**Kick-off: passive partial hand prosthesis, left hand, two fingers**

Our clinics see people who have lost their fingers at the knuckles but kept the thumb. They need something firm for the thumb to work against: to hold a tool, carry a bag or steady a workpiece. We will make a passive prosthesis with an index and a middle finger, worn on the remaining hand. The wearer sets the fingers by pushing them, and they stay where they are set. There is no power supply.

**Fit**
- Every order comes with a scan of the hand. The first is about 90 mm wide across the ball of the thumb and 35 mm thick.
- The two knuckles are 24 mm apart. The sound fingers measure 90 mm from knuckle to tip; match that within 5 mm.
- No finger wider than 21 mm. Whole device under 250 g.
- The thumb stays free. The right hand alone puts the device on and tightens it, pulling with up to 50 N.

**Use**
- One push closes a whole finger in a natural curl, with at least 80 degrees at the knuckle and at least nine held positions.
- Letting go takes no more than 5 N from the other hand. It must also be possible when the other hand is busy. The finger then opens by itself in any attitude.

**Loads on one finger**
- 66 N at the tip, in use.
- 200 N on the middle segment, and 200 N sideways on the last one.
- 667 N in a hook grip, on the first segment, 24 mm from the knuckle.
- 250,000 closings.

**Environment and service**
- Sweat, rain, dirt and daily washing.
- A clinic must be able to change a finger without remaking the part that fits the hand.

We expect 250 devices a year. This is a premium product: function and life come before price, but it must be makable at that volume. Processes and suppliers are open.

**Design reasoning**

I start with the loads, because they decide what can hold a finger still. The hook grip puts 667 N × 24 mm = 16.0 N m on the knuckle. The tip load alone gives 66 N × 90 mm = 5.9 N m, but the joints have to curl together, and that coupling will add to it.

A friction joint would be the simplest holder. It loses at once: a joint that resists 16 N m also resists the wearer, who would have to push the tip with 16.0 / 0.09 = 178 N. So the holder must be one-way, a ratchet that closes freely and blocks opening.

**A knuckle with the hand in the way**

The natural centre of rotation lies where the socket and the end of the hand already are. An ordinary hinge would have to stand about 10 mm further out, and the finger would be too long or fold in the wrong place. Its ratchet wheel would also be small: even with the hook load's lever cut to 14 mm, a tooth at 5.5 mm radius would see 667 × 14 / 5.5 = 1,700 N.

I use a curved track instead. It is 12 mm wide, 16 mm in outside radius and 3.5 mm thick, and the first phalanx slides round it about a centre with no pin. The teeth are sunk in the track in two rows. At their mean radius of 15.6 mm the hook load gives 16.0 / 0.0156 = 1,030 N. Two pawl noses, each 1.1 mm wide and 0.8 mm deep in the notch, bear 1,030 / (2 × 1.1 × 0.8) = 580 MPa. That rules out aluminium and asks for hardened steel, so track, phalanges and pawl are stainless 420 at 50 HRC, passivated against sweat. It yields near 1,400 MPa. One nose alone would see 1,170, so the as-cast rows must be gauged for an even bite.

Eleven notches at 7.5 degrees hold the knuckle from 0 to 75 degrees. The last 15 degrees of travel are kept for the release.

The phalanx must also not lift off the track. Lips on both sides run in rebates, and the rebates' ends are the stops at 0 and 90 degrees. A cutter cannot finish such lips inside the phalanx, so they sit on two separate milled cheeks. The sideways load is the hard case: 200 N × 85 mm = 17 N m, carried over about 11 mm between one lip and the opposite land, pulls one cheek with about 1,550 N. A 4 mm spigot takes this at about 125 MPa in shear, and two M2 screws only hold the cheek down.

**One push, three joints**

Separate ratchets at three joints would mean three things to set and three to release. A cord could couple the joints, but it would stretch under the force worked out below. I choose two crossed four-bars. A long link runs from the track to the middle phalanx, and a short one from the first phalanx to the last. At 90 degrees of knuckle the middle joint reaches 97 and the end joint 60.

The price is tooth load. Near straight, the middle joint turns about 1.38 times as fast as the knuckle and the end joint about 1.05 times, so the tip load reaches the tooth as 66 × (90 + 48 × 1.38 + 23 × 1.05) = 11.9 N m. That is still below the hook load. The long link pulls with about 755 N, which is 250 MPa beside its eye. It passes at least 7.2 mm from the knuckle's centre. The friction circle of an oiled track is 0.15 × 16 = 2.4 mm, so the link does not jam it.

The middle and end joints turn on 4 mm brass barrels in hardened bushes. Each bush carries a flat-wire torsion spring that straightens the finger. The end joint has the thinnest ears, 1.1 mm. The moment of the 200 N side load pulls one with 200 × 18 / 11.7 = 308 N, or 50 MPa beside its bore. The middle joint's inner ears take the most, 200 × 43 / 9.6 = 896 N, or 123 MPa; the bending at the ears' roots is to be tested.

**Letting go, with and without the other hand**

The pawl's front end comes out through the back of the phalanx as a button. Its coil spring gives 0.84 N/mm × 3.4 mm = 2.9 N at 7 mm from the pivot. Against it, lifting the noses clear of an unloaded tooth takes about 23 N mm, or 2 N when pressed 11.5 mm from the pivot. The button does not latch; if it is let go early, the pawl drops into the next notch.

For a busy other hand, the wearer pushes the finger fully shut against a table. Ramps behind the last notch lift the pawl, and a lug on the track swings up a thin prop hinged in the button. The prop catches on the edge of the button's window and keeps the pawl clear while the springs open the finger. A second lug pulls the prop down just before straight. The ramps stand 0.5 mm clear of the prop's lane, because pawl and phalanx together can float 0.3 mm sideways.

**Holding on to the hand**

Each hand is different, so the socket must come straight from the scan. A carbon laminate would be stiffer and stronger, but needs a form and hand work for each wearer. I print a 2.5 mm shell in PA12 and paint it. Inside lies a 1.5 mm silicone liner, pressed in a printed mould.

Each finger stands on an aluminium bracket, an arch astride a ridge of the shell, bonded and held by four M3 screws from inside. The arch's feet are about 22 mm apart and help the screws against the 16 N m. The track is fixed to the bracket with four M2 screws. Their shear from the moment is 16.0 / 0.0125 / 4 = 320 N each, and 487 N if a quarter of the 667 N is added in the same direction. That is 272 MPa on the thread's core. The sideways load is worse for them. It tips the track over one edge of its seat, 6 mm from the middle, and leaves about 17,000 / (2 × 9 + 2 × 3 / 3) = 850 N on each of the two far screws, near 475 MPa, where A4-80 screws yield in shear at about 350. M2.5 screws would do, but there is no room for them between the track's ends and the bracket's pocket for the link's lugs. So these M2 screws are made of 17-4PH, aged to H1025. It yields at 1,000 MPa, or about 580 in shear. Undoing these four screws changes a finger.

A hook-and-loop strap runs through a wire loop and folds back, so the right hand can tighten it alone.

**Making 500 fingers a year**

The phalanges, track and pawl have pockets, teeth and curved skins that would take long to mill from solid. Investment casting gives these shapes, and the sliding faces, cheek seats, ears, bores and pawl noses are machined; the track's lands, the first phalanx's base and the pivot bores are ground after hardening. The track's sliding faces then get a coat of diamond-like carbon, laid on cool enough to keep the steel hard. The teeth stay as cast; with the 0.3 mm of side float, that is why the pawl's noses have 0.5 mm of room on each side. Links and prop are cut from hard 301 strip with drilled eyes, and the pivots are turned. Sleeves and tip caps are moulded in NBR for grip. The M2 and M3 screws, dowels and rivets are bought, the eight mounting screws of each device to order. There are no cables.

Assembly runs outward. The prop goes into the pawl, the pawl into the first phalanx, and that onto the track; the cheeks then shut the pawl's pin in. Next come the sleeve, the middle joint's spring and bush, the links, and the middle and last phalanges in turn. The cap is glued on last. The joints stay open for washing and oiling.

**Check against the brief**

- First hand: the model's is about 93 by 35 mm at its widest, against about 90 by 35, but drawn from sections; the scan isn't in it yet.
- Length: met, 90 mm to the steel tip and 92 mm over the cap, against 85 to 95.
- Width: met, about 18.5 mm over the first sleeve, against 21.
- Knuckle spacing: met, 24.3 mm against 24.
- Mass: met on estimate, 210 to 225 g against 250; to be weighed. Steel fingers are most of it.
- Curl and positions: met, 90 degrees and eleven positions against 80 and nine. Nothing holds between 75 and 90.
- Release: met by my sum, with about 4 N against 5. The pawl spring asks 2 N. The return springs press the tooth with roughly 8 N, which can add about 2 N at the button unless the wearer first eases the finger shut. A pawl spring twice as strong would make it 4 + 2 = 6 N. With so light a spring, the pawl must be tried in dirty notches. Release by full closing is provided, and to be tried on every finger.
- Opening by itself: to be tested. I estimate 11 to 51 N mm to spare at a friction of 0.15 and nothing at 0.20, so a dry track needs oil. Washing takes the oil away, so the track's sliding faces have their carbon coating, to be proved at 0.15 or less when wet and unoiled; it makes the track dearer. The barrels and link pins lose their oil too, so the estimate must be redone with them dry, and a whole washed finger must also be seen to open in every attitude.
- 66 N at the tip and 200 N on the middle segment: met by calculation at the teeth and links. The middle load puts 200 × (54 + 12 × 1.38) = 14.1 N m on the teeth, less than the hook load. At the segment's far end it is 200 × (67 + 25 × 1.38) = 20.3 N m, or 740 MPa on the two noses, and 290 MPa beside the link's eye. That loads the teeth more than the hook grip does, so the track beside its link slot must be worked out for it too.
- 200 N sideways: to be tested. The cheeks' spigots hold by calculation. Mounting screws in A4-80 would begin to yield at roughly 150 N; those in 17-4PH do so at about 200 × 580 / 475 = 245 N. The bracket may give before them: the two screws beside the pocket for the link's lugs push toward it, and only 0.3 to 0.8 mm of aluminium stands between. This is a weak spot: the wall must be worked out, and the lugs and their pocket made smaller if it is too thin. The first article needs a proof load here too.
- 667 N: to be tested. Teeth and screws hold, with both noses bearing. The shell is the weak spot. At 2 mm its estimated margin for a lasting load would be 1.3 where I would like 1.5; at 2.5 mm it is at least 1.3 × 2.5 / 2 = 1.6, and only if the shell lies on the hand under the knuckles. The half millimetre is taken from the liner, and whether 1.5 mm of silicone is soft enough is to be tried on the wearer. The track beside its link slot is my second doubt: one pessimistic estimate has a 3 mm track yielding near 580 N. At 3.5 mm even that estimate gives at least 580 × 3.5 / 3 = 677 N. That is only 1.5% over, so this section must be worked out closely and thickened if it falls short. A proof load on the first article must then settle both.
- 250,000 closings: to be tested. The return springs reach about 1,020 MPa, so their wire needs at least 1,620 MPa of strength. Fatigue at the links' eyes, under 66 N at every closing, is still to be worked out.
- Strap pull of 50 N: the loop holds. The fold doubles the pull, and each half of the split bar bends with 50 × 6.7 / 0.785 = 430 MPa, about 600 inside a bend, against some 950 for hard 301. The riveted ends are to be tested.
- Thumb free, and fitting with one hand: provided for; to be tried on the wearer.
- Sweat, rain, dirt and washing: to be tested. Hardened 420 resists rust less well than softer stainless grades, so it depends on passivating and oil, and the wearer must be told to renew the oil after washing.
- Changing a finger: met, four screws. They must come with the new finger, since ordinary ones are too weak.
- 250 a year: not shown; suppliers' capacity and hand time are to be worked out.
- Price: not costed.

The proof loads for the sideways load and the hook grip hold back the device's release to wearers, because a finger could give way in use.

design.py (build123d, millimetres) builds the pieces and their assembly, and ends with product, the parts list, where each made piece names the folder of its shop programs. Its other words: bodies: what moves as one, the first standing still; joins: how the copies of a body hold; order: each copy with the way it comes from, and how far; show: about six seconds of the product at work; stands: false if it is held, hung or bolted down; mounted: what a wall, door or bench holds; in_place: wound, tied or threaded where it sits; yearly: how many are made in a year; spec: the ratings, loads, sizes and flows of such a product; drives: what moves each axis. Part 1 of 2:

FILE: design.py
"""Passive partial hand prosthesis for a left hand: two ratcheting fingers on a strapped socket."""

from collections import namedtuple
from functools import cache
from math import acos, asin, atan2, cos, degrees, hypot, radians, sin, tan

from build123d import *


# A finger's pieces lie along X, with Y across the hand and Z toward its back.
PROXIMAL_L, MIDDLE_L, DISTAL_L = 42, 25, 23
FLEXION = 90
PLAY = 0.1  # between machined faces that slide
CAST_PLAY = 0.2  # on each side, between flanks that stay as cast
SWING_PLAY = 0.3  # between cast faces that swing past each other
LEAD_IN = 0.3

# Track, about the knuckle's virtual centre
TRACK_R, TRACK_IN_R, TRACK_W = 16, 12.5, 12
BED_R = 13  # for the cheeks' lips and the beds in the shell
TRACK_ENDS, TRACK_CORNER = (-121, 58), 1.5
SCREW_ANGLES, SCREW_Y = (-112, 49), 3
SCREW_D, SCREW_PITCH, SCREW_HEAD_D, SCREW_HOLE_D, SINK_D = 2, 0.4, 3.8, 2.2, 4.4  # ISO 14581 M2, in an ISO 15065 countersink
MOUNT_SCREW_L, CHEEK_SCREW_L = 6, 4
HEAD_SUNK, COUNTERBORE_D = 0.2, 4  # the phalanx slides over the mounting screws
SEAT_RELIEF, SEAT_RELIEF_ENDS = 0.2, (-6, 42)  # the bore is machined, and clears the bracket beside the lugs
REBATE_R, REBATE_Y, REBATE_CORNER = 14.5, 4.8, 0.8
LIP_ANGLE, LIP_PLAY = 24, 0.15  # half of the arc that guides the phalanx, and the play under the lands
NOTCHES, IDLE_NOTCHES, NOTCH_PITCH, NOTCH_ROOT_R, FIRST_NOTCH = 11, 2, 7.5, 15.2, 21
NOTCH_RAMP, NOTCH_LEAN = 6.5, 0.46  # arcs that a tooth's ramp and its holding face take up
TOOTH_ROW = (2, 4.1)
RELEASE_R, RELEASE_ANGLES = 16.8, (-62, -69, -74)  # crest and foot of the ramps that lift the pawl behind the last notch
RELEASE_Y = (2.6, 3.7)  # the ramps' flanks: the release prop passes 0.5 clear of them, for a side float of 0.3
STRIKER_R, STRIKERS = 17.3, ((-85, -88, -94), (-0.7, 2, 10))  # face, crest and foot of the lugs that set and trip the release prop
TRACK_SLOT = (-96, 13)  # ends of the link's slot

# Linkage: each pin as radius and angle from its joint
# The long link passes 7.9 mm from the knuckle's centre when straight and 7.2 when shut; the oiled track's friction circle is 2.4
TRACK_PIN, MIDDLE_PIN = (11, 27), (10.5, -52)
NOSE_PIN, DISTAL_PIN = (5.7, 33), (8.2, -80)
PIN_D, LINK_PIN_L, PROP_PIN_L, PAWL_PIN_L = 2, 6, 8, 12  # ISO 8734 dowels, m6
PIN_PRESS_D, PIN_RUN_D = 1.98, 2.1  # tight in the links, free everywhere else
LINK_T, LINK_EYE_R, LONG_LINK_W, SHORT_LINK_W = 1.5, 2, 2.6, 2.2
KNEE, KNEE_R = (4, 2.5), 4  # takes the short link over the middle joint's spring
LUG_R, LUG_Y, SLOT_Y = 2, LINK_PIN_L / 2, LINK_T / 2 + CAST_PLAY
NOSE_LUG_ROOT, LUG_SLOT_L = (-0.65, 0.75), 3.6
MIDDLE_WEB, DISTAL_WEB = [(8.2, -9.2), (10.4, -5), (5.4, -5), (5.4, -8)], [(3, -9.2), (6.4, -4.5), (4.9, -3.2), (0.3, -6.5)]

# Pivots. Ears: inner face, outer face of the inner ear, inner and outer face of the outer ear
PIVOT_D, PIVOT_PLAY, END_PLAY = 4, 0.04, 0.2
PIP_EARS, PIP_NOSE_R, PIP_EAR_R, PIP_SEAM = (4.1, 5.5, 5.7, 7), 5.1, 5.5, 2.5
DIP_EARS, DIP_NOSE_R, DIP_EAR_R, DIP_SEAM = (4, 5.1, 5.3, 6.4), 4.6, 4.8, 1.5
EAR_GAP, FORK_UNDERSIDE = 0.3, 1.8
DIP_EAR_ROOT = 1.4  # the distal ears run on past the fork's hollow at full thickness, into the cap's mouth
PIP_HEAD_D, DIP_HEAD_D, HEAD_H, HEAD_RIM = 11.5, 10, 2, 0.4
HEAD_SLOT_W, HEAD_SLOT_DEPTH = 0.8, 1.2
THREAD_D, THREAD_PITCH, THREAD_L, THREAD_RELIEF = 2.5, 0.45, 6, (1.8, 1.3)  # M2.5
TAP_DEPTH, TAP_DRILL_DEPTH = 7.5, 9.5
PIP_ARBOR_D, DIP_ARBOR_D, ARBOR_GLUE, ARBOR_CHAMFER = 5, 6, 0.06, 0.15  # bushes through both inner ears, which carry the return springs

# Rows of the lofted bodies: x, half width, bottom, top, fullness
PROXIMAL_ROWS = [(12, 7.4, -9.4, 9.8, 0.16), (17, 7.4, -8.7, 8.5, 0.16), (23, 7.4, -7.8, 7.5, 0.1), (29, 7, -7.2, 7.1, 0.05),
                 (35, 6.7, -7, 7.2, 0.07), (40, 6.7, -7, 7.5, 0.14), (PROXIMAL_L + PIP_SEAM, 6.7, -7, 7, 0.16)]
MIDDLE_ROWS = [(PIP_SEAM + SWING_PLAY, 6.8, -7, 7, 0.15), (7, 6.7, -6.8, 7.1, 0.07), (12, 6.2, -6.3, 6.3, 0.02), (17, 6.2, -6.2, 6.1, 0.02),
               (22, 6.1, -6.1, 6.1, 0.12), (MIDDLE_L + DIP_SEAM, 6.1, -6, 6, 0.18)]
DISTAL_ROWS = [(DIP_SEAM + SWING_PLAY, 6.1, -6, 6, 0.17), (6, 6, -5.7, 5.6, 0.13), (10.5, 4.7, -4.7, 4.1, 0.11), (15.5, 3.7, -4.3, 2.4, 0.08),
               (20, 3.3, -4.3, 1.2, 0.04), (DISTAL_L, 2.4, -3.6, 0.4, 0.02), (DISTAL_L, 0.5, -2.1, -1.1, 0)]
PROXIMAL_SLEEVE_ROWS = [(12, 8.3, -9.4, 9.8, 0.2), (17, 8.3, -8.7, 8.5, 0.2), (23, 8.6, -7.8, 7.5, 0.09), (29, 7.5, -7.2, 7.1, 0.04), *PROXIMAL_ROWS[4:]]
INDEX_CAP_ROWS = [(5.8, 8.3, -8.3, 8.3, 0), (10, 8, -8.2, 7.8, 0), (16, 7.6, -8.2, 7, 0), (21, 7.3, -8.2, 6.4, 0), (25, 4, -5.2, 2.8, 0), (25, 0.5, -1.7, -0.7, 0)]
MIDDLE_CAP_ROWS = [(5.4, 7.6, -7.8, 7.8, 0), (8.5, 7.5, -7.9, 7.4, 0), (11, 6.2, -7.8, 5.2, 0), (16, 6.1, -8.6, 3.9, 0), (21, 6, -9.2, 3.2, 0), (24.6, 3.6, -6.4, 1.6, 0),
                   (24.6, 0.5, -2.9, -1.9, 0)]
SLEEVE_T, STRETCH = 1, 0.2
PROXIMAL_SLEEVE_CUT = [(16.8, 12), (26.2, 12), (33.3, -6.2), (30.2, -6.2), (30.2, -12), (18.8, -12), (16.8, -2)]
MIDDLE_SLEEVE_CUT = [(6.6, 9), (22, 9), (19.8, 2), (19.8, -3), (16.4, -5), (16.4, -9), (10.4, -9), (10.4, -5.2), (7.7, -3.5)]
CAP_MOUTH = (7, 4.2, 9.5)  # radius at the lip, radius and place where its cone ends
CAP_SEAM_X, CAP_SEAM_W, CAP_SEAM_H = 19, 0.6, 0.2  # bead round the index cap, where its dome begins
PIP_BEVEL = [(41.5, 7.7), (PROXIMAL_L + PIP_SEAM + 0.5, 5.9), (PROXIMAL_L + PIP_SEAM + 0.5, 7.7)]  # flat band across the back of the middle joint

# Inside the phalanges
PROXIMAL_FLOOR, PROXIMAL_ROOF, RIM_X, FLOOR_END_X, HOOD_Z = -5, 5.2, 15.5, 30.6, 3.9
WINDOW_X = (25, 37.3)
PROXIMAL_ROOM = [(12, 12), (RIM_X, 12), (RIM_X, 7), (18.5, 7), (WINDOW_X[0], PROXIMAL_ROOF), (PROXIMAL_L, PROXIMAL_ROOF), (PROXIMAL_L, HOOD_Z), (50, HOOD_Z), (50, -12),
                 (FLOOR_END_X, -12), (FLOOR_END_X, PROXIMAL_FLOOR), (26.5, PROXIMAL_FLOOR), (18, -7.2), (RIM_X, -7.2), (RIM_X, -12), (12, -12)]
LINK_NOTCH_X, PALM_RELIEF = 26, (34.2, -4.1)
MIDDLE_BORE_D, MIDDLE_FLOOR_X, RIB_Y, KNEE_SLOT_X, FLOOR_SLOT_X = 10, 16.2, 2.6, 10.2, 15
PIP_ROOFS, DIP_ROOFS = (PROXIMAL_ROOF, 3), (3.7, 3)  # what the legs of the return springs press on
MIDDLE_ROOF = [(22, 4.6), (17.9, DIP_ROOFS[0]), (MIDDLE_FLOOR_X, DIP_ROOFS[0])]
DISTAL_ROOM = [(2, 8, -3.2, 4.5), (7.5, 8, -2.9, DIP_ROOFS[1]), (8.1, 8, -2.9, DIP_ROOFS[1]), (11, 5.6, -2.9, 1.8), (20, 3.2, -2.8, -0.2)]  # x, width, floor, roof
PIP_NOTCH_X, DIP_WINDOW_W, DIP_WINDOW = 5.5, 4, (0.2, 2.6)

# Pawl, in the frame of the proximal phalanx. A tooth's thrust passes 1 to 1.8 mm behind its pin, so that load draws it in
PAWL_AT, PAWL_Y, PAWL_LIFT = (21.5, -3.5), 3.9, 10.6  # it clears a tooth at 4 degrees, and stops on the roof
NOSE_Y, NOSE_R = (2.5, 3.6), 16.4  # 0.5 clear of each side of a notch, for a side float of 0.3
PAWL_NOSE = [(15.2, 6), (14.21, 5.44), (17, 3.6)]
PAWL_LEG = [(17.4, 0), (20, -5.5), (22.4, -5.5), (23.6, -4.2), (24.4, 1.2), (26, 2.1), (26, 4.8), (24, 4.8), (18, 6)]
BUTTON_X, BUTTON_Z, BUTTON_LEAN = (25.3, 35), 2.1, 28
BUTTON_TOP, BUTTON_CROWN_R = (5.9, 8.6), 9
BUTTON_CHIN = [(33.6, BUTTON_Z), (35.6, 4.4), (38, 4.4), (38, BUTTON_Z)]
POCKET_X, POCKET_Y, POCKET_TOP = (30.3, 34.3), 2.1, 6.3  # in the button, for the prop's eye and spring
PROP_SLOT, PROP_SLOT_W = [(25, 1), (25, 7), (26.5, 7), (26.5, 4.8), (31.3, POCKET_TOP), (31.3, 1)], 3
SCOOP_AT, SCOOP_R = (37, 17), 11
PAWL_SPRING_AT, PAWL_SPRING_SEAT_D, PEG = (28.5, 2.65, -5.7), 2.8, (1.7, 1.5)

# Release prop, hinged in the button and kept where it is put by a spring's friction
# At full flexion a striker raises its barb before the window's rear edge, which holds the pawl 0.4 over the teeth; the other
# striker pulls it down 5 degrees before straight. The barb is concentric with the hinge, and the button alone never sets it
PROP_AT, PROP_T, PROP_EYE_R, PROP_SWING = (32, 4), 1, 2, [-4, 11]
BARB_R, BARB_ANGLES = 8.1, (174, 188)
PROP_TAIL = [(16.5, -0.6), (16.5, -1.8), (17.8, -1.8), (25, 1.4), (32, 2.6), (32, 4.6), (26.2, 3.5)]

# Coil springs: wire, outside diameter, coils, free length
PAWL_SPRING = (0.35, 2.7, 12, 11.2)  # 20 N mm on the seated pawl, 23 on a tooth's crest: 1.5 to 2 N at the button
PROP_SPRING = (0.3, 2.8, 5, 5.2)  # presses the prop on the pocket's side with 1.8 N

# Return springs of flat wire wound on edge; closing winds them up, to 1020 MPa at most
Winding = namedtuple("Winding", "width depth radius coils pitch legs roofs preload")
PIP_SPRING = Winding(0.6, 0.8, 3.1, 11, 0.67, (6, 8.5), PIP_ROOFS, 58)  # 22 N mm straight, 60 bent; the ears locate it, and its front leg reaches the full rib
DIP_SPRING = Winding(0.8, 1.2, 3.85, 8, 0.84, (7, 7), DIP_ROOFS, 31)  # 60 N mm straight, 176 bent

CHEEK_T, CHEEK_TIP_R, CHEEK_FLANK, CHEEK_CHAMFER = 2.2, 3.3, 25, 1
CHEEK_SCREWS = [(18.8, -2.4), (18.8, 2.4)]  # beside the lip, under the sleeve
SPIGOT_X, SPIGOT_D = 23.5, 4  # takes the lip's pull
CHEEK_Y = TRACK_W / 2 + PLAY
LIP_H = CHEEK_Y - REBATE_Y - PLAY

BRACKET_WAY = sum(TRACK_ENDS) / 2
BRACKET_W, BRACKET_SEAT_X, BRACKET_FOOT_X, BRACKET_GAP, BRACKET_FILLET, BOND = 14, 4, -0.5, 19, 3, 0.1
LINK_WAY_X, LINK_WAY_W, LUG_ROOM = 3.4, 2.5, 0.5
BOLT_D, BOLT_PITCH, BOLT_L, BOLT_HEAD_D, BOLT_KEY = 3, 0.5, 10, 6.7, 2  # ISO 10642 M3
BOLT_X, BOLT_SPACING, BOLT_HOLE_D, BOLT_RECESS_D = -0.3, 8, 3.4, 7

# Where the fingers and the socket stand: place, heading, roll, rise
INDEX_AT, INDEX_CLICKS = ((-6.5, 11, 94), 30, 58, 37), 2
SECOND_AT, SECOND_CLICKS = ((-15.5, 24, 112.5), 34, 50, 38), 3
SOCKET_AT = ((-57, 36, 29), 77, 54, 3)

# The hand's model, from the wrist on: x, thumb side, little-finger side, palm, back, fullness, arch, twist
HAND_ROWS = [(-30, -12, 42, -19, 19, 0.05, 0, 0), (-19, -18, 38, -19, 19, 0.05, 0, 0), (-6, -33, 34, -19, 20, 0.05, 1, 1), (8, -48, 33, -18, 20, 0.05, 4, 3),
             (22, -56, 35, -16, 19, 0.05, 7, 3), (36, -56, 38, -14, 19, 0.05, 8, 3), (50, -55, 37, -13, 18, 0.05, 8, 3), (63, -52, 37, -11, 18, 0.05, 7, 2),
             (76, -35, 37, -11, 16, 0.05, 5, 0), (87, -22, 33, -13, 10, 0.05, 2, 0), (96, -7, 27, -16, 2, 0.05, 0, 0), (106, -1, 22, -19, -2, 0.05, 0, 0),
             (116, 0, 21, -20, -3, 0.05, 0, 0)]
LINER_T, SHELL_T = 1.5, 2.5
KNUCKLE_R, KNUCKLE_DEPTH, KNUCKLE_BLEND = 12.5, 8, 12
KNUCKLE_SPANS = ((-4.5, 9), (-9, 4.5))
HOOD_AT, HOOD_R, HOOD_Y = (-4, 5.5), 9.5, 4  # the rise of the shell behind each track

# Trim lines on the hand's model: row, angle from the little-finger side over the back, and how far the liner stands out
WRIST_RIM = [(5.35, 28, 0.5), (4.65, 66, 0.5), (3.95, 90, 0.5), (3.15, 118, 0.5), (2.4, 147, 0.5), (2.15, 170, 1), (2.4, 181, 2), (2.9, 164, 4), (3.6, 150, 4), (4.4, 154, 4),
             (5.3, 168, 4), (6.1, 169, 3), (6.7, 183, 1.5), (6.5, 208, 2), (5.9, 230, 3), (5.1, 246, 3), (4, 248, 3), (2.95, 232, 2), (2.3, 229, 1.5), (2.1, 254, 1),
             (2.8, 286, 1), (3.8, 318, 1), (4.8, 349, 0.5)]
KNUCKLE_RIM = [(7.8, 22, 2), (7.1, 50, 3), (6.9, 68, 3), (7.1, 80, 2), (7.6, 86, 1), (8.3, 95, 1), (9.1, 109, 1), (9.4, 126, 1), (9.7, 148, 1), (10.1, 185, 1),
               (10, 228, 1), (9.3, 260, 2), (8.6, 287, 2), (8.2, 318, 2), (8.1, 353, 2)]
PALM_WINDOW = [(6.6, 305, 3), (6.1, 284, 3), (5, 280, 3), (4.1, 288, 3), (4.4, 308, 3), (5.6, 322, 3)]  # frees the ball of the little finger

# Strap, tab and pad run along their middle lines: straight, bend, radius
STRAP_AT, STRAP_START, STRAP_HEADING = ((-35, 0, 44), 103, 82, 0), (29.5, -1.1), 173
STRAP_W, WEBBING_T = 13, 1.2
STRAP_SEAMS, SEAM = (-2, 2), 0.3  # two lines of stitching, and how deep and wide they sink in
LOOP_WIRE, LOOP_BAR, LOOP_SPAN, LOOP_BEND_R, LOOP_GAP, LOOP_TURN = 2, 13.4, 9, 2.5, 0.4, 28
EYE_R = (LOOP_WIRE + WEBBING_T) / 2 + 0.2
STRAP_RUN = [(21, 14, 70), (10.5, 83, 20), (14.3, 180, EYE_R), (14.1, -48, 13), (12.5, 0, 0)]
END_TAB_W, END_TAB_T, END_TAB_SEAMS = 12, 1, (-4.5, 4.5)  # sewn on the strap's end, which it stiffens
END_TAB_RUN = [(STRAP_RUN[0][0], 9, STRAP_RUN[0][2] + (WEBBING_T + END_TAB_T) / 2)]
LOOP_TAB_W, LOOP_TAB_L, LOOP_TAB_CLOSE, LOOP_TAB_TURN = 10, 19, (25, 3), 44.5
PAD_L, PAD_T, PAD_FROM_LOOP, PAD_START = 14, 2.5, 3, (-4, -3.75)
PAD_RUN = [(9, 180, 3.75), (8.5, 174, 5.1), (13.2, 0, 0)]
PATCH_AT, PATCH_R, PATCH_T = ((-34, 0.6, 59), 73, 75, 2), 78, 1.5
PATCH_CORNERS, PATCH_CORNER_R = [(19.5, 16), (1, 17), (-21.5, 3.5), (-15, -18.5), (18.5, -5)], 2
RIVET_FROM_END, RIVET_HEAD, RIVET_POST_D, RIVET_TUBE = 5, (7, 0.6), 2.4, (3, 2.3)
RIVET_LENGTHS = (2.4, 3.6)  # through one and two layers of webbing
RIVET_HOLE_D, RIVET_WALL, RIVET_BOSS = 3.2, 1.3, (4.5, 8, 6)

ABOVE, BELOW = (Align.CENTER, Align.CENTER, Align.MIN), (Align.CENTER, Align.CENTER, Align.MAX)


def polar(radius, angle, x=0):
    return x + radius * cos(radians(angle)), radius * sin(radians(angle))


def link_length(length, anchor, crank):
    (ax, az), (bx, bz) = polar(*anchor), polar(*crank, length)
    return hypot(bx - ax, bz - az)


def coupled(length, anchor, crank, angle):
    """One crossed four-bar: the next joint's angle, and the link's slope against the phalanx that it runs through."""
    link = link_length(length, anchor, crank)
    ax, az = polar(anchor[0], anchor[1] + angle, -length)
    reach = hypot(ax, az)
    way = degrees(atan2(az, ax) + acos((crank[0] ** 2 + reach**2 - link**2) / (2 * crank[0] * reach))) - 360
    bx, bz = polar(crank[0], way)
    return crank[1] - way, degrees(atan2(az - bz, bx - ax))


def aimed(place, heading, roll, rise):
    return Pos(place) * Rot(0, -heading, 0) * Rot(roll, 0, 0) * Rot(0, -rise, 0)


def at(point, y=0):
    return Pos(point[0], y, point[1])


def radial(angle, y, radius=TRACK_R):
    """A place on the track, with Z pointing outward."""
    return Rot(0, 90 - angle, 0) * Pos(0, y, radius)


def lanes(inner, outer):
    """Two side planes, from which a sketch is extruded by outer - inner on both sides of the finger."""
    return Plane.XZ.offset(inner), Plane.XZ.offset(-outer)


def sector(inner, outer, start, end):
    arcs = [Edge.make_three_point_arc(*(polar(r, a) for a in (start, (start + end) / 2, end))) for r in (inner, outer)]
    face = Face(Wire([*arcs, *(Edge.make_line(polar(inner, a), polar(outer, a)) for a in (start, end))]))
    return face if face.normal_at().Z > 0 else -face


def outline(points):
    face = Face(Wire.make_polygon(points))
    return face if face.normal_at().Z > 0 else -face


def faired(rows, s):
    """The row at s on a cubic B-spline that the rows control."""
    rows = [[2 * a - b for a, b in zip(*rows[:2])], *rows, [2 * b - a for a, b in zip(*rows[-2:])]]
    k = min(max(int(s), 0), len(rows) - 4)
    t = s - k
    weights = (1 - t) ** 3, 3 * t**3 - 6 * t * t + 4, -3 * t**3 + 3 * t * t + 3 * t + 1, t**3
    return [sum(w * v for w, v in zip(weights, column)) / 6 for column in zip(*rows[k:k + 4])]


def oval(angle, fullness):
    """A point of the unit section: a circle that swells on its diagonals."""
    return polar(1 + fullness * sin(radians(2 * angle)) ** 2, angle)


def ring(points):
    return Edge.make_spline(points, periodic=True, parameters=list(range(len(points) + 1)))


def body(rows, grow=0):
    """A smooth solid along X through its rows."""
    sections = []
    for step in range(3 * len(rows) - 2):
        x, half, bottom, top, fullness = faired(rows, step / 3)
        units = [oval(-70 + 20 * k, fullness) for k in range(18)]
        sections.append(Wire([ring([(x, (half + grow) * y, (top + bottom) / 2 + ((top - bottom) / 2 + grow) * z) for y, z in units])]))
    return Solid.make_loft(sections)


# ---- Finger ----

def track_rebate():
    rebate = sector(TRACK_IN_R - 2, REBATE_R, -FLEXION - LIP_ANGLE, LIP_ANGLE)
    return rebate.fillet_2d(REBATE_CORNER, rebate.vertices())


def track_casting(stock=0):
    """The track without its holes; stock lies on the bore, lands, flanks and rebates."""
    row_w = TOOTH_ROW[1] - TOOTH_ROW[0]
    pin, eye_room = polar(*TRACK_PIN), LINK_EYE_R + SWING_PLAY
    last_notch = FIRST_NOTCH - (NOTCHES - 1) * NOTCH_PITCH
    with BuildPart() as track:
        with BuildSketch(Plane.XZ):
            add(sector(TRACK_IN_R - stock, TRACK_R, *TRACK_ENDS))
        extrude(amount=TRACK_W / 2, both=True)
        fillet([e for e in track.edges().filter_by(GeomType.LINE) if e.length < TRACK_W / 2], TRACK_CORNER)
        if stock:
            with BuildSketch(*lanes(TOOTH_ROW[1], TRACK_W / 2 + stock)):
                add(sector(TRACK_IN_R - stock, TRACK_R + stock, TRACK_ENDS[0] + 6, TRACK_ENDS[1] - 6))
            extrude(amount=TRACK_W / 2 + stock - TOOTH_ROW[1])
        else:
            # Rebates for the cheeks' lips; their ends are the finger's stops
            with BuildSketch(*lanes(REBATE_Y, TRACK_W / 2)):
                add(track_rebate())
            extrude(amount=TRACK_W / 2 - REBATE_Y, mode=Mode.SUBTRACT)
        with BuildSketch(Plane.XZ):
            add(sector(TRACK_IN_R - 1, TRACK_IN_R + SEAT_RELIEF, *SEAT_RELIEF_ENDS))
        extrude(amount=TRACK_W, both=True, mode=Mode.SUBTRACT)
        # Two rows of ratchet teeth, with idle notches before the first
        with BuildSketch(*lanes(*TOOTH_ROW)):
            for k in range(-IDLE_NOTCHES, NOTCHES):
                a = FIRST_NOTCH - k * NOTCH_PITCH
                add(outline([polar(NOTCH_ROOT_R, a), polar(TRACK_R, a + (NOTCH_LEAN if k >= 0 else 0.9)), polar(RELEASE_R, a - NOTCH_RAMP / 2), polar(TRACK_R, a - NOTCH_RAMP)]))
        extrude(amount=row_w, mode=Mode.SUBTRACT)
        # Release ramps in the rows, and the prop's two strikers between them
        with BuildSketch(*lanes(*RELEASE_Y)):
            add(outline([polar(NOTCH_ROOT_R, last_notch), *(polar(RELEASE_R, a) for a in RELEASE_ANGLES[:2]), polar(NOTCH_ROOT_R, RELEASE_ANGLES[2])]))
        extrude(amount=RELEASE_Y[1] - RELEASE_Y[0])
        with BuildSketch(Plane.XZ):
            for face, crest, foot in STRIKERS:
                add(outline([polar(TRACK_R - CAST_PLAY, face), polar(STRIKER_R, face), polar(STRIKER_R, crest), polar(TRACK_R - CAST_PLAY, foot)]))
        extrude(amount=TOOTH_ROW[0], both=True)
        # Lugs for the long link, and its slot
        with BuildSketch(Plane.XZ):
            with Locations(Pos(pin) * Rot(0, 0, BRACKET_WAY)):
                SlotCenterPoint((4, 0), (0, 0), 2 * LUG_R)
            Circle(REBATE_R, mode=Mode.INTERSECT)
        extrude(amount=LUG_Y, both=True)
        with BuildSketch(Plane.XZ):
            add(outline([(0, 0), polar(18, TRACK_SLOT[0]), polar(28, -40), polar(18, TRACK_SLOT[1]), Vector(pin) + Vector(polar(eye_room, 50))]))
            with Locations(pin):
                Circle(eye_room)
        extrude(amount=SLOT_Y, both=True, mode=Mode.SUBTRACT)
    return track.part


def screw_seats(radius):
    return [radial(a, y, radius) for a in SCREW_ANGLES for y in (-SCREW_Y, SCREW_Y)]


SINK_R = TRACK_R - HEAD_SUNK - (SINK_D - COUNTERBORE_D) / 2


def make_track():
    casting = track_casting()
    with BuildPart() as track:
        add(casting)
        with Locations(*screw_seats(SINK_R)):
            CounterSinkHole(SCREW_HOLE_D / 2, COUNTERBORE_D / 2, depth=TRACK_R - TRACK_IN_R, counter_sink_angle=90)
        with Locations(Plane.XZ * Pos(polar(*TRACK_PIN))):
            Hole(PIN_RUN_D / 2)
    return track.part


def cheek_outline(grow=0):
    """The three-cornered plan of a cheek and of its seat."""
    r = CHEEK_TIP_R + grow
    x, z = polar(r, 90 - CHEEK_FLANK, SPIGOT_X)
    back = TRACK_IN_R - 3
    wide = z + (x - back) * tan(radians(CHEEK_FLANK))
    tip = Edge.make_three_point_arc((x, -z), (SPIGOT_X + r, 0), (x, z))
    return Face(Wire([tip, *Wire.make_polygon([(x, z), (back, wide), (back, -wide), (x, -z)], close=False).edges()]))


def ear_relief(x, radius):
    """The side of a phalanx that is cut back for the next one's ear."""
    top, low = polar(radius, 125, x), polar(radius, 172, x)
    corners = [low, (low[0] - 1.7, -12), (x + 12, -12), (x + 12, top[1] + (x + 12 - top[0]) * tan(radians(35))), top]
    return Face(Wire([Edge.make_three_point_arc(top, polar(radius, 150, x), low), *Wire.make_polygon(corners, close=False).edges()]))


def proximal_casting(stock=0):
    """The proximal phalanx without its holes; stock lies on the base, the cheeks' seats, the ears and the window's rear edge."""
    inner, ear = PIP_EARS[:2]
    pin, seam = polar(*NOSE_PIN, PROXIMAL_L), PROXIMAL_L + PIP_SEAM
    with BuildPart() as phalanx:
        add(body(PROXIMAL_ROWS))
        # Nose, bevelled on the back and relieved on the palm side for the bent middle phalanx
        with BuildSketch(Plane.XZ):
            add(outline([(PALM_RELIEF[0], -12), PALM_RELIEF, (50, PALM_RELIEF[1]), (50, -12)]))
            add(outline(PIP_BEVEL))
        extrude(amount=10, both=True, mode=Mode.SUBTRACT)
        with BuildSketch(Plane.XZ), Locations((PROXIMAL_L, 0)):
            Circle(PIP_NOSE_R)
        extrude(amount=ear + stock, both=True)
        with BuildSketch(*lanes(ear + stock, 10)):
            add(ear_relief(PROXIMAL_L, PIP_EAR_R + EAR_GAP))
        extrude(amount=10 - ear - stock, mode=Mode.SUBTRACT)
        # Base, which slides on the track's lands
        with BuildSketch(Plane.XZ):
            Circle(TRACK_R + PLAY / 2 - stock)
            add(outline([(0, -12), (TRACK_R - 1.5, -12), (TRACK_R - 1.5, 12), (0, 12)]))
        extrude(amount=10, both=True, mode=Mode.SUBTRACT)
        with BuildSketch(*lanes(CHEEK_Y + stock, 10)):
            add(cheek_outline(PLAY / 2 - stock))
        extrude(amount=10 - CHEEK_Y - stock, mode=Mode.SUBTRACT)
        # Room for pawl and link, and a way for the strikers
        with BuildSketch(Plane.XZ):
            add(outline(PROXIMAL_ROOM))
            Circle(STRIKER_R + SWING_PLAY)
        extrude(amount=inner, both=True, mode=Mode.SUBTRACT)
        # Lugs for the short link, with a way for their pin
        with BuildSketch(Plane.XZ), Locations(pin):
            SlotCenterPoint(NOSE_LUG_ROOT, (0, 0), 2 * LUG_R)
        extrude(amount=LUG_Y, both=True)
        with BuildSketch(*lanes(LUG_Y, 10)), Locations(pin):
            Circle(PIN_D / 2 + CAST_PLAY)
        extrude(amount=10 - LUG_Y, mode=Mode.SUBTRACT)
        with BuildSketch(Plane.XZ):
            add(outline([(seam, -2), (52, -2), (52, 8), (seam, 8)]))
            add(outline([(LINK_NOTCH_X, -12), (36, -12), (36, -4), (LINK_NOTCH_X, -4)]))
        extrude(amount=SLOT_Y, both=True, mode=Mode.SUBTRACT)
        # Window for the button, and the scoop before it
        with BuildSketch(Plane.XY.offset(4)):
            add(outline([(WINDOW_X[0], -inner), (WINDOW_X[1] - inner, -inner), (WINDOW_X[1] - inner, inner), (WINDOW_X[0], inner)]))
            with Locations((WINDOW_X[1] - inner, 0)):
                Circle(inner)
        extrude(amount=8, mode=Mode.SUBTRACT)
        with Locations(at(SCOOP_AT)):
            Sphere(SCOOP_R, rotation=(90, 0, 0), mode=Mode.SUBTRACT)
        if stock:
            with Locations((WINDOW_X[0], 0, PROXIMAL_ROOF)):
                Box(stock, 2 * NOSE_Y[0], 1.6, align=(Align.MIN, Align.CENTER, Align.MIN))
    return phalanx.part


def make_proximal_phalanx():
    casting = proximal_casting()
    with BuildPart() as phalanx:
        add(casting)
        for points, d in (([(PROXIMAL_L, 0)], PIP_ARBOR_D), ([polar(*NOSE_PIN, PROXIMAL_L), PAWL_AT], PIN_RUN_D), ([(SPIGOT_X, 0)], SPIGOT_D), (CHEEK_SCREWS, SCREW_D)):
            with Locations(Plane.XZ), Locations(*points):
                Hole(d / 2)
        with Locations(*mouths(PROXIMAL_L, PIP_EARS[1])):
            Cone(PIP_ARBOR_D / 2, PIP_ARBOR_D / 2 + LEAD_IN, LEAD_IN, align=BELOW, mode=Mode.SUBTRACT)
        with Locations(PAWL_SPRING_AT):
            Cylinder(PAWL_SPRING_SEAT_D / 2, 1, align=ABOVE, mode=Mode.SUBTRACT)
    return phalanx.part


def mouths(x, y):
    """Both ends of a pivot's bore, with Z pointing outward."""
    return [Pos(x, side * y, 0) * Rot(-side * 90, 0, 0) for side in (1, -1)]


def cheek_plan():
    return (cheek_outline() & sector(BED_R + CAST_PLAY, 30, -LIP_ANGLE, LIP_ANGLE)).faces()[0]


def cheek_lip():
    lip = sector(BED_R + CAST_PLAY, REBATE_R - LIP_PLAY, -LIP_ANGLE, LIP_ANGLE)
    return lip.fillet_2d(REBATE_CORNER, lip.vertices().group_by(Axis.X)[-1])


def make_cheek():
    """Its seat on z = 0, its lip and spigot below."""
    with BuildPart() as plate:
        with BuildSketch():
            add(cheek_plan())
        extrude(amount=CHEEK_T)
        chamfer(plate.edges().group_by(Axis.Z)[-1], CHEEK_CHAMFER)
        with BuildSketch():
            add(cheek_lip())
            with Locations((SPIGOT_X, 0)):
                Circle((SPIGOT_D - PIVOT_PLAY) / 2)
        extrude(amount=-LIP_H)
        chamfer(plate.edges().group_by(Axis.Z)[0].sort_by(Axis.X)[-1], LEAD_IN)
        with Locations(*((x, z, CHEEK_T) for x, z in CHEEK_SCREWS)):
            CounterSinkHole(SCREW_HOLE_D / 2, SINK_D / 2, counter_sink_angle=90)
    return plate.part


def pawl_casting(stock=0):
    """The pawl without its holes; stock lies on the noses."""
    rise = BUTTON_TOP[1] - BUTTON_Z
    front = BUTTON_X[1] + rise * tan(radians(BUTTON_LEAN)) - PAWL_Y
    slope = degrees(atan2(BUTTON_TOP[1] - BUTTON_TOP[0], BUTTON_X[1] - BUTTON_X[0]))
    top, tip, heel = PAWL_NOSE
    with BuildPart() as pawl:
        # Button: round and leaning in front, crowned on top
        with BuildSketch(Plane.XY.offset(BUTTON_Z)):
            SlotCenterPoint((front - 6, 0), (front, 0), 2 * PAWL_Y)
        extrude(amount=10, dir=(-sin(radians(BUTTON_LEAN)), 0, cos(radians(BUTTON_LEAN))))
        with Locations(Pos(BUTTON_X[0], 0, BUTTON_TOP[0]) * Rot(0, 90 - slope, 0) * Pos(BUTTON_CROWN_R, 0, 0)):
            Cylinder(BUTTON_CROWN_R, 40, mode=Mode.INTERSECT)
        split(bisect_by=Plane.YZ.offset(BUTTON_X[0]))
        split(bisect_by=Plane.YZ.offset(WINDOW_X[1] - 0.5), keep=Keep.BOTTOM)
        with BuildSketch(Plane.XZ):
            add(outline(BUTTON_CHIN))
        extrude(amount=PAWL_Y, both=True, mode=Mode.SUBTRACT)
        # Pocket and slot for the release prop
        with Locations((sum(POCKET_X) / 2, 0, 0)):
            Box(POCKET_X[1] - POCKET_X[0], 2 * POCKET_Y, POCKET_TOP, align=ABOVE, mode=Mode.SUBTRACT)
        with BuildSketch(Plane.XZ.offset(POCKET_Y)):
            add(outline(PROP_SLOT))
        extrude(amount=-PROP_SLOT_W, mode=Mode.SUBTRACT)
        # Two legs astride the long link; the noses are narrower
        with BuildSketch(*lanes(NOSE_Y[0], PAWL_Y)):
            add(outline([(top[0], top[1] + stock), (tip[0] - 2 * stock, tip[1]), heel, *PAWL_LEG]))
        extrude(amount=PAWL_Y - NOSE_Y[0])
        with BuildSketch(*lanes(NOSE_Y[1], PAWL_Y)):
            Circle(NOSE_R)
        extrude(amount=PAWL_Y - NOSE_Y[1], mode=Mode.SUBTRACT)
        with Locations((*PAWL_SPRING_AT[:2], BUTTON_Z)):
            Cylinder(PEG[0] / 2, PEG[1], align=BELOW)
    return pawl.part


def make_pawl():
    casting = pawl_casting()
    with BuildPart() as pawl:
        add(casting)
        with Locations(Plane.XZ), Locations(PAWL_AT, PROP_AT):
            Hole(PIN_RUN_D / 2)
    return pawl.part


def make_release_prop():
    barb = [Vector(PROP_AT) + Vector(polar(BARB_R, a)) for a in BARB_ANGLES]
    with BuildPart() as prop:
        with BuildSketch():
            with BuildLine():
                RadiusArc(*barb, -BARB_R)
                Polyline(barb[1], *PROP_TAIL, barb[0])
            make_face()
            with Locations(PROP_AT):
                Circle(PROP_EYE_R)
        extrude(amount=PROP_T)
        with Locations(PROP_AT):
            Hole(PIN_RUN_D / 2)
    return prop.part


def fork(rows, ears, ear_r, nose_r, crank, web, stock, ear_root=0):
    """A phalanx's body with the two outer ears at its root and the link's lugs beneath them."""
    pin = polar(*crank)
    with BuildPart() as phalanx:
        add(body(rows))
        with BuildSketch(Plane.XZ), Locations((nose_r + SWING_PLAY, FORK_UNDERSIDE - ear_r)):
            Rectangle(10, 10, align=(Align.MAX, Align.MAX))
        extrude(amount=10, both=True, mode=Mode.SUBTRACT)
        with BuildSketch(Plane.XZ):
            if ear_root:
                SlotCenterPoint((ear_root / 2, 0), (ear_root, 0), 2 * ear_r)
            else:
                Circle(ear_r)
        extrude(amount=ears[3] + stock, both=True)
        with BuildSketch(Plane.XZ):
            Circle(nose_r + SWING_PLAY)
            add(outline([(-8, 8), (rows[0][0], 8), (rows[0][0], 0), (nose_r + SWING_PLAY, 0), (nose_r + SWING_PLAY, -10), (-8, -10)]))
        extrude(amount=ears[2], both=True, mode=Mode.SUBTRACT)
        with BuildSketch(Plane.XZ):
            with Locations(pin):
                Circle(LUG_R)
            add(outline(web))
        extrude(amount=LUG_Y, both=True)
        with BuildSketch(Plane.XZ):
            add(outline([(-2, -12), (pin[0] + LUG_SLOT_L, -12), (pin[0] + LUG_SLOT_L, -2), (-2, -2)]))
        extrude(amount=SLOT_Y, both=True, mode=Mode.SUBTRACT)
    return phalanx.part


def middle_casting(stock=0):
    """The middle phalanx without its holes; stock lies on the ears."""
    inner, ear = DIP_EARS[:2]
    root = fork(MIDDLE_ROWS, PIP_EARS, PIP_EAR_R, PIP_NOSE_R, MIDDLE_PIN, MIDDLE_WEB, stock)
    with BuildPart() as phalanx:
        add(root)
        # Nose with the inner ears of the end joint
        with BuildSketch(Plane.XZ):
            add(outline([(MIDDLE_L - 5, -10), (MIDDLE_L - 5, -4.2), (35, -4.2), (35, -10)]))
        extrude(amount=10, both=True, mode=Mode.SUBTRACT)
        with BuildSketch(Plane.XZ), Locations((MIDDLE_L, 0)):
            Circle(DIP_NOSE_R)
        extrude(amount=ear + stock, both=True)
        with BuildSketch(*lanes(ear + stock, 10)):
            add(ear_relief(MIDDLE_L, DIP_EAR_R + EAR_GAP))
        extrude(amount=10 - ear - stock, mode=Mode.SUBTRACT)
        # Cored bore with two ribs for the leg of one return spring, and the room for the other
        with BuildSketch(Plane.YZ):
            Circle(MIDDLE_BORE_D / 2)
            with Locations(*((side * (RIB_Y + 2), PIP_ROOFS[1]) for side in (1, -1))):
                Rectangle(4, 4, align=(Align.CENTER, Align.MIN), mode=Mode.SUBTRACT)
        extrude(amount=MIDDLE_FLOOR_X + 0.8, mode=Mode.SUBTRACT)
        with BuildSketch(Plane.XZ):
            add(outline([(MIDDLE_FLOOR_X, -10), (35, -10), (35, MIDDLE_ROOF[0][1]), *MIDDLE_ROOF]))
        extrude(amount=inner, both=True, mode=Mode.SUBTRACT)
        # Slots for the short link, in roof and floor
        with Locations((0, 0, 0), (FLOOR_SLOT_X, 0, -10)):
            Box(KNEE_SLOT_X, 2 * SLOT_Y, 10, align=(Align.MIN, Align.CENTER, Align.MIN), mode=Mode.SUBTRACT)
        # Notches in the back of both joints
        sweep_r = NOSE_PIN[0] + LUG_R + SWING_PLAY
        with BuildSketch(Plane.XZ):
            add(sector(1, sweep_r, 0, 60))
            add(outline([(0, 2), (PIP_NOTCH_X, 2), (PIP_NOTCH_X, 10), (0, 10)]))
        extrude(amount=LUG_Y + CAST_PLAY, both=True, mode=Mode.SUBTRACT)
        with Locations((MIDDLE_L + DIP_WINDOW[0], 0, 0)):
            Box(10, DIP_WINDOW_W, 10, align=(Align.MIN, Align.CENTER, Align.MIN), mode=Mode.SUBTRACT)
    return phalanx.part


def make_middle_phalanx():
    casting = middle_casting()
    with BuildPart() as phalanx:
        add(casting)
        for point, d in (((0, 0), PIVOT_D), ((MIDDLE_L, 0), DIP_ARBOR_D), (polar(*MIDDLE_PIN), PIN_RUN_D)):
            with Locations(Plane.XZ * Pos(point)):
                Hole(d / 2)
        for x, face, d in ((0, PIP_EARS[3], PIVOT_D), (MIDDLE_L, DIP_EARS[1], DIP_ARBOR_D)):
            with Locations(*mouths(x, face)):
                Cone(d / 2, d / 2 + LEAD_IN, LEAD_IN, align=BELOW, mode=Mode.SUBTRACT)
    return phalanx.part


def distal_pocket(grow=0):
    """The cored pocket, which seats a leg of the return spring."""
    with BuildPart() as pocket:
        for x, width, floor, roof in DISTAL_ROOM:
            with BuildSketch(Plane.YZ.offset(x)), Locations((0, (floor + roof) / 2)):
                RectangleRounded(width + 2 * grow, roof - floor + 2 * grow, 0.2 + grow)
        loft(ruled=True)
    return pocket.part


def distal_casting(stock=0):
    """The distal phalanx without its holes; stock lies on the ears."""
    root, pocket = fork(DISTAL_ROWS, DIP_EARS, DIP_EAR_R, DIP_NOSE_R, DISTAL_PIN, DISTAL_WEB, stock, DIP_EAR_ROOT), distal_pocket()
    with BuildPart() as phalanx:
        add(root)
        add(pocket, mode=Mode.SUBTRACT)
        with Locations((DIP_WINDOW[1], 0, 0)):
            Box(10, DIP_WINDOW_W, 10, align=(Align.MAX, Align.CENTER, Align.MIN), mode=Mode.SUBTRACT)
    return phalanx.part


def make_distal_phalanx():
    casting = distal_casting()
    with BuildPart() as phalanx:
        add(casting)
        for point, d in (((0, 0), PIVOT_D), (polar(*DISTAL_PIN), PIN_RUN_D)):
            with Locations(Plane.XZ * Pos(point)):
                Hole(d / 2)
        with Locations(*mouths(0, DIP_EARS[3])):
            Cone(PIVOT_D / 2, PIVOT_D / 2 + LEAD_IN, LEAD_IN, align=BELOW, mode=Mode.SUBTRACT)
    return phalanx.part


LONG_LINK_L = link_length(PROXIMAL_L, TRACK_PIN, MIDDLE_PIN)
SHORT_LINK_L = link_length(MIDDLE_L, NOSE_PIN, DISTAL_PIN)


def link(length, shank):
    with BuildPart() as bar:
        with BuildSketch():
            add(shank)
            with Locations((0, 0), (length, 0)):
                Circle(LINK_EYE_R)
        extrude(amount=LINK_T)
        with Locations((0, 0), (length, 0)):
            Hole(PIN_PRESS_D / 2)
    return bar.part


def make_long_link():
    return link(LONG_LINK_L, Rectangle(LONG_LINK_L, LONG_LINK_W, align=(Align.MIN, Align.CENTER)))


def make_short_link():
    with BuildSketch() as shank:
        with BuildLine():
            FilletPolyline((0, 0), KNEE, (SHORT_LINK_L, 0), radius=KNEE_R)
            offset(amount=SHORT_LINK_W / 2)
        make_face()
    return link(SHORT_LINK_L, shank.sketch)


def dome_radius(head_d):
    rise = HEAD_H - HEAD_RIM
    return (head_d**2 / 4 + rise**2) / (2 * rise)


def headed(head_d, shank):
    """A domed, slotted head on z = 0 with the given half section beneath it."""
    with BuildPart() as part:
        with BuildSketch(Plane.XZ):
            with BuildLine():
                Polyline((0, HEAD_H), *shank, (head_d / 2, 0), (head_d / 2, HEAD_RIM))
                RadiusArc((0, HEAD_H), (head_d / 2, HEAD_RIM), dome_radius(head_d))
            make_face()
        revolve(axis=Axis.Z)
        with Locations((0, 0, HEAD_H - HEAD_SLOT_DEPTH)):
            Box(head_d + 2, HEAD_SLOT_W, HEAD_H, align=ABOVE, mode=Mode.SUBTRACT)
    return part.part


def barrel_length(ears):
    return 2 * ears[3] + END_PLAY


def barrel(head_d, ears):
    r, end, tap, core = (PIVOT_D - PIVOT_PLAY) / 2, -barrel_length(ears), THREAD_D / 2, (THREAD_D - THREAD_PITCH) / 2
    return headed(head_d, [(0, end + TAP_DRILL_DEPTH + core / tan(radians(59))), (core, end + TAP_DRILL_DEPTH), (core, end + TAP_DEPTH), (tap, end + TAP_DEPTH),
                           (tap, end), (r - LEAD_IN, end), (r, end + LEAD_IN), (r, 0)])


def pivot_screw(head_d):
    r, neck, relief = THREAD_D / 2, THREAD_RELIEF[0] / 2, THREAD_RELIEF[1]
    return headed(head_d, [(0, -THREAD_L), (r - 0.4, -THREAD_L), (r, 0.4 - THREAD_L), (r, -relief), (neck, -relief), (neck, 0)])


def make_middle_joint_barrel():
    return barrel(PIP_HEAD_D, PIP_EARS)


def make_end_joint_barrel():
    return barrel(DIP_HEAD_D, DIP_EARS)


def make_middle_joint_screw():
    return pivot_screw(PIP_HEAD_D)


def make_end_joint_screw():
    return pivot_screw(DIP_HEAD_D)


PAWL_SPRING_L = BUTTON_Z - PAWL_SPRING_AT[2]
PROP_SPRING_L = 2 * POCKET_Y - PROP_T


def coil(spring, length):
    with BuildPart() as tube:
        with BuildSketch():
            Circle(spring[1] / 2)
            Circle(spring[1] / 2 - spring[0], mode=Mode.SUBTRACT)
        extrude(amount=length)
    return tube.part


def make_pawl_spring():
    return coil(PAWL_SPRING, PAWL_SPRING_L)


def make_prop_spring():
    return coil(PROP_SPRING, PROP_SPRING_L)


def leg_rises(spring):
    """How far each leg of a return spring is tilted when its tip lies under its roof."""
    outside = spring.radius + spring.depth / 2
    return [degrees(asin(roof / hypot(length, outside)) - atan2(outside, length)) for length, roof in zip(spring.legs, spring.roofs)]


def spring_wrap(spring, bend):
    return 360 * spring.coils + bend - sum(leg_rises(spring))


def spring_line(spring, bend):
    height = spring.pitch * spring_wrap(spring, bend) / 360
    coils = Edge.make_helix(spring.pitch, height, spring.radius, center=(0, 0, -height / 2)).rotate(Axis.Z, -90)
    ways = [(coils % end).project_to_plane(Plane.XY).normalized() for end in (0, 1)]
    return Wire([Edge.make_line(coils @ 0 - ways[0] * spring.legs[0], coils @ 0), coils, Edge.make_line(coils @ 1, coils @ 1 + ways[1] * spring.legs[1])])


def torsion_spring(spring, bend):
    first, coils, last = spring_line(spring, bend).order_edges()
    with BuildPart() as wound:
        for leg, path in ((first, first), (last, last), (first, coils)):
            with BuildSketch(Plane(path @ 0, x_dir=(0, 0, 1), z_dir=leg % 0)):
                Rectangle(spring.width, spring.depth)
            sweep(path=path, is_frenet=True)
    return wound.part


def make_middle_joint_spring():
    return torsion_spring(PIP_SPRING, INDEX.middle_joint)


def make_return_spring():
    return torsion_spring(DIP_SPRING, INDEX.end_joint)


def arbor(d, ears):
    with BuildPart() as bush:
        Cylinder((d - ARBOR_GLUE) / 2, 2 * ears[1])
        Hole(PIVOT_D / 2)
        chamfer(bush.edges().group_by(Axis.Z)[-1], ARBOR_CHAMFER)
    return bush.part


def make_middle_joint_arbor():
    return arbor(PIP_ARBOR_D, PIP_EARS)


def make_spring_arbor():
    return arbor(DIP_ARBOR_D, DIP_EARS)


def dowel(length):
    with BuildPart() as pin:
        Cylinder(PIN_D / 2, length, align=ABOVE)
        chamfer(pin.edges().filter_by(GeomType.CIRCLE), 0.2)
    return pin.part


def sunk_screw(length):
    """ISO 14581, with its T6 socket."""
    r, head, sink = SCREW_D / 2, SCREW_HEAD_D / 2, SINK_D / 2
    with BuildPart() as screw:
        with BuildSketch(Plane.XZ):
            add(outline([(0, 0), (head, 0), (head, head - sink), (r, r - sink), (r, 0.2 - length), (r - 0.2, -length), (0, -length)]))
        revolve(axis=Axis.Z)
        with BuildSketch():
            Circle(0.875)
            with PolarLocations(0.98, 6):
                Circle(0.35, mode=Mode.SUBTRACT)
        extrude(amount=-0.65, mode=Mode.SUBTRACT)
    return screw.part


def make_link_pin():
    return dowel(LINK_PIN_L)


def make_pawl_pin():
    return dowel(PAWL_PIN_L)


def make_prop_pin():
    return dowel(PROP_PIN_L)


def make_mounting_screw():
    return sunk_screw(MOUNT_SCREW_L)


def make_cheek_screw():
    return sunk_screw(CHEEK_SCREW_L)


def make_bracket_screw():
    r, head = BOLT_D / 2, BOLT_HEAD_D / 2
    with BuildPart() as screw:
        with BuildSketch(Plane.XZ):
            add(outline([(0, 0), (head, 0), (r, r - head), (r, -BOLT_L), (0, -BOLT_L)]))
        revolve(axis=Axis.Z)
        with BuildSketch():
            RegularPolygon(BOLT_KEY / 2, 6, major_radius=False)
        extrude(amount=-1.1, mode=Mode.SUBTRACT)
    return screw.part


def sleeve_outside(rows, cut):
    with BuildPart() as plug:
        add(body(rows, SLEEVE_T - STRETCH))
        with BuildSketch(Plane.XZ):
            add(outline(cut))
        extrude(amount=12, both=True, mode=Mode.INTERSECT)
    return plug.part


def sleeve(rows, cut):
    outside = sleeve_outside(rows, cut)
    with BuildPart() as tube:
        add(outside)
        add(body(rows, -STRETCH), mode=Mode.SUBTRACT)
    return tube.part


def make_proximal_sleeve():
    return sleeve(PROXIMAL_SLEEVE_ROWS, PROXIMAL_SLEEVE_CUT)

def make_middle_sleeve():
    return sleeve(MIDDLE_ROWS, MIDDLE_SLEEVE_CUT)


def cap_inside(rows):
    with BuildPart() as core:
        add(body(DISTAL_ROWS))
        with Locations(Plane.YZ.offset(rows[0][0])):
            Cone(*CAP_MOUTH[:2], CAP_MOUTH[2] - rows[0][0], align=ABOVE)
    return core.part


def cap_outside(rows):
    with BuildPart() as plug:
        if rows is INDEX_CAP_ROWS:
            add(body(rows, CAP_SEAM_H))
            with Locations((CAP_SEAM_X, 0, 0)):
                Box(CAP_SEAM_W, 20, 20, mode=Mode.INTERSECT)
        add(body(rows))
    return plug.part


def cap(rows):
    outside, inside = cap_outside(rows), cap_inside(rows)
    with BuildPart() as thimble:
        add(outside)
        add(inside, mode=Mode.SUBTRACT)
    return thimble.part


def make_index_cap():
    return cap(INDEX_CAP_ROWS)


def make_middle_cap():
    return cap(MIDDLE_CAP_ROWS)


# ---- Socket ----

SOCKET = aimed(*SOCKET_AT)
SEATS = [SOCKET.inverse() * aimed(*place) for place in (INDEX_AT, SECOND_AT)]
KNUCKLES = [[tuple(v) for v in (p.origin, p.x_dir, p.y_dir, p.z_dir)] for p in (Plane(seat * Rot(0, -BRACKET_WAY, 0)) for seat in SEATS)]


def hand_point(s, angle):
    x, y0, y1, z0, z1, fullness, arch, twist = faired(HAND_ROWS, s)
    y, z = oval(angle, fullness)
    return Vector(x, (y0 + y1 + (y1 - y0) * y) / 2, (z0 + z1 + (z1 - z0) * z) / 2 - arch * y * y + twist * y)


@cache
def on_hand(s, angle):
    """A point of the hand's model and the normal there."""
    point = hand_point(s, angle)
    return point, (hand_point(s, angle + 0.1) - point).cross(hand_point(s + 0.01, angle) - point).normalized()


def blended(a, b, width):
    return min(a, b) - width * max(1 - abs(a - b) / width, 0) ** 3 / 6


def shell_height(s, angle):
    """How far the shell's face lies above the hand: both walls, and the build-up that flows into the two knuckles."""
    point, normal = (tuple(v) for v in on_hand(s, angle))
    low, high = LINER_T + SHELL_T, 34
    while high - low > 0.002:
        height, gaps = (low + high) / 2, []
        for (origin, *axes), (y0, y1) in zip(KNUCKLES, KNUCKLE_SPANS):
            x, y, z = (sum((p + n * height - o) * a for p, n, o, a in zip(point, normal, origin, axis)) for axis in axes)
            hood = hypot(x - HOOD_AT[0], max(abs(y) - HOOD_Y, 0), z - HOOD_AT[1]) - HOOD_R
            gaps.append(blended(hood, hypot(x - min(max(x, -KNUCKLE_DEPTH), 0), y - min(max(y, y0), y1), z) - KNUCKLE_R, 2))
        inside = blended(height - LINER_T - SHELL_T, blended(*gaps, 4), KNUCKLE_BLEND) < 0
        low, high = (height, high) if inside else (low, height)
    return low


def above_hand(s, angle, height=None):
    """A point at that height above the hand; without a height, on the shell's face."""
    point, normal = on_hand(s, angle)
    return point + normal * (shell_height(s, angle) if height is None else height)


@cache
def layer(height=None):
    """The hand's model, grown by a height, as a solid with flat ends; the thinner the layer, the further its ends stand out."""
    last = len(HAND_ROWS) - 1
    angles = [a + 28 * sin(radians(a)) for a in range(0, 360, 9)]
    sections = []
    for step in range(3 * last + 1):
        points = [above_hand(step / 3, a, height) for a in angles]
        if step in (0, 3 * last):
            past = 0 if height is None else 1 - height / 4
            points = [(HAND_ROWS[step // 3][0] + (1 + past if step else -1 - past), p.Y, p.Z) for p in points]
        sections.append(Wire([ring(points)]))
    return Solid.make_loft(sections)


def trim_face(rim, liner=False):
    """A band along a trim line that stands square to the wall."""
    turn = 360 * (rim[-1][1] - rim[0][1] > 180)
    stops = [(s, a + k * turn, lip) for k in (-1, 0, 1) for s, a, lip in rim]
    line = Edge.make_spline(stops, parameters=list(range(len(stops)))).geom_adaptor()
    places = [line.Value(len(rim) + k / 3).Coord() for k in range(3 * len(rim))]
    low, high = [], []
    for k, (s, angle, lip) in enumerate(places):
        point, normal = on_hand(s, angle)
        if liner:
            along = hand_point(*places[(k + 1) % len(places)][:2]) - hand_point(*places[k - 1][:2])
            point += normal.cross(along).normalized() * (-lip if rim is WRIST_RIM else lip)
        low.append(point - normal * (2.5 if liner else -0.5))
        high.append(point + normal * (1.5 + LINER_T if liner else 3 + shell_height(s, angle)))
    return Face.make_surface_from_curves(ring(low), ring(high))


def trimmed(wall, liner=False):
    """The wall cut along the trim lines: what is kept, then the offcuts."""
    offcuts, back = [], above_hand(5.5, 120, LINER_T)
    for rim in (WRIST_RIM, KNUCKLE_RIM, PALM_WINDOW):
        wall, *rest = sorted(wall.split(trim_face(rim, liner), Keep.ALL).solids(), key=lambda piece: (piece.center() - back).length)
        offcuts += rest
    return wall, offcuts


def stations(run):
    """The places at which each straight and each bend of a run begins, and its end."""
    places = [Location()]
    for straight, angle, radius in run:
        places.append(places[-1] * Pos(straight, 0))
        if angle:
            centre = Pos(0, radius if angle > 0 else -radius)
            places.append(places[-1] * centre * Rot(0, 0, angle) * centre.inverse())
    return places


CLOSE_ANGLE, CLOSE_R = LOOP_TAB_CLOSE
CLOSE_L = (EYE_R - CLOSE_R - WEBBING_T - 0.05 + (EYE_R + CLOSE_R) * cos(radians(CLOSE_ANGLE))) / sin(radians(CLOSE_ANGLE))
LOOP_TAB_RUN = [(LOOP_TAB_L, 180 + CLOSE_ANGLE, EYE_R), (CLOSE_L, -CLOSE_ANGLE, CLOSE_R)]
LOOP_TAB_RUN.append((stations(LOOP_TAB_RUN)[-1].position.X, 0, 0))
STRAP = aimed(*STRAP_AT) * Rot(90, 0, 0) * Pos(STRAP_START) * Rot(0, 0, STRAP_HEADING)
STRAP_EYE = STRAP * stations(STRAP_RUN)[5] * Pos(0, EYE_R)
LOOP = STRAP_EYE * Pos(0.2, 0) * Rot(0, 0, LOOP_TURN)
LOOP_TAB = LOOP * Pos(LOOP_SPAN, 0) * Rot(0, 0, 180 + LOOP_TAB_TURN) * Pos(-LOOP_TAB_L - 0.2, -EYE_R)
PAD = STRAP_EYE * Pos(-PAD_FROM_LOOP - PAD_L / 2, 0) * Rot(0, 90, 0) * Pos(PAD_START)
STRAP_HOLE = stations(STRAP_RUN)[-1] * Pos(-RIVET_FROM_END, -WEBBING_T / 2) * Rot(-90, 0, 0)
LOOP_TAB_HOLE = Pos(RIVET_FROM_END, -WEBBING_T / 2) * Rot(-90, 0, 0)
RIVETS = [(STRAP * STRAP_HOLE, WEBBING_T), (LOOP_TAB * LOOP_TAB_HOLE, 2 * WEBBING_T + 0.05)]
BOLTS = [Pos(BOLT_X, y * BOLT_SPACING / 2, z * BOLT_SPACING / 2) * Rot(0, -90, 0) for y in (-1, 1) for z in (-1, 1)]


def bracket_side(radius=TRACK_IN_R, gap=0):
    """The bracket's side view: an arch that stands astride a ridge of the shell."""
    with BuildSketch() as side:
        Circle(radius)
        split(bisect_by=Plane.YZ.offset(BRACKET_FOOT_X - gap))
        with Locations((BRACKET_SEAT_X, 0)):
            RectangleRounded(20, BRACKET_GAP - 2 * gap, BRACKET_FILLET + gap, align=(Align.MAX, Align.CENTER), mode=Mode.SUBTRACT)
    return side.sketch.face()


def make_shell():
    outside, inside = layer(), layer(LINER_T)
    rivets = [SOCKET.inverse() * place for place, _ in RIVETS]
    boss = Solid.make_cone(RIVET_BOSS[1], RIVET_BOSS[0], RIVET_BOSS[2], Plane(rivets[1]).offset(-RIVET_BOSS[2]))
    wall = trimmed((outside + boss - inside).solid())[0]
    bed = bracket_side(BED_R + BOND, BOND)
    with BuildPart() as shell:
        add(wall)
        for seat in (seat * Rot(0, -BRACKET_WAY, 0) for seat in SEATS):
            side = Plane(seat * Rot(90, 0, 0))
            # Bed for bracket and track, and ways for the cheeks
            with BuildSketch(side):
                add(bed)
                add(sector(BED_R, TRACK_R + 2, -90.5, 90.5))
            extrude(amount=BRACKET_W / 2 + BOND, both=True, mode=Mode.SUBTRACT)
            with BuildSketch(side):
                add(sector(BED_R - 0.15, TRACK_R + 2, -88, 20))
            extrude(amount=CHEEK_Y + CHEEK_T + 0.4, both=True, mode=Mode.SUBTRACT)
            # The bracket's screws are sunk from inside, and filled over with putty
            with Locations(*(seat * bolt * Pos(0, 0, (BOLT_RECESS_D - BOLT_HEAD_D) / 2) for bolt in BOLTS)):
                CounterSinkHole(BOLT_HOLE_D / 2, BOLT_RECESS_D / 2, depth=BOLT_L, counter_sink_angle=90)
        with Locations(*rivets):
            Cylinder(RIVET_HOLE_D / 2, 6, mode=Mode.SUBTRACT)
            with Locations((0, 0, -RIVET_WALL)):
                Cylinder(RIVET_HEAD[0] / 2 + 0.2, 8, align=BELOW, mode=Mode.SUBTRACT)
    return shell.part


def make_liner():
    return trimmed((layer(LINER_T) - layer(0)).solid(), liner=True)[0]
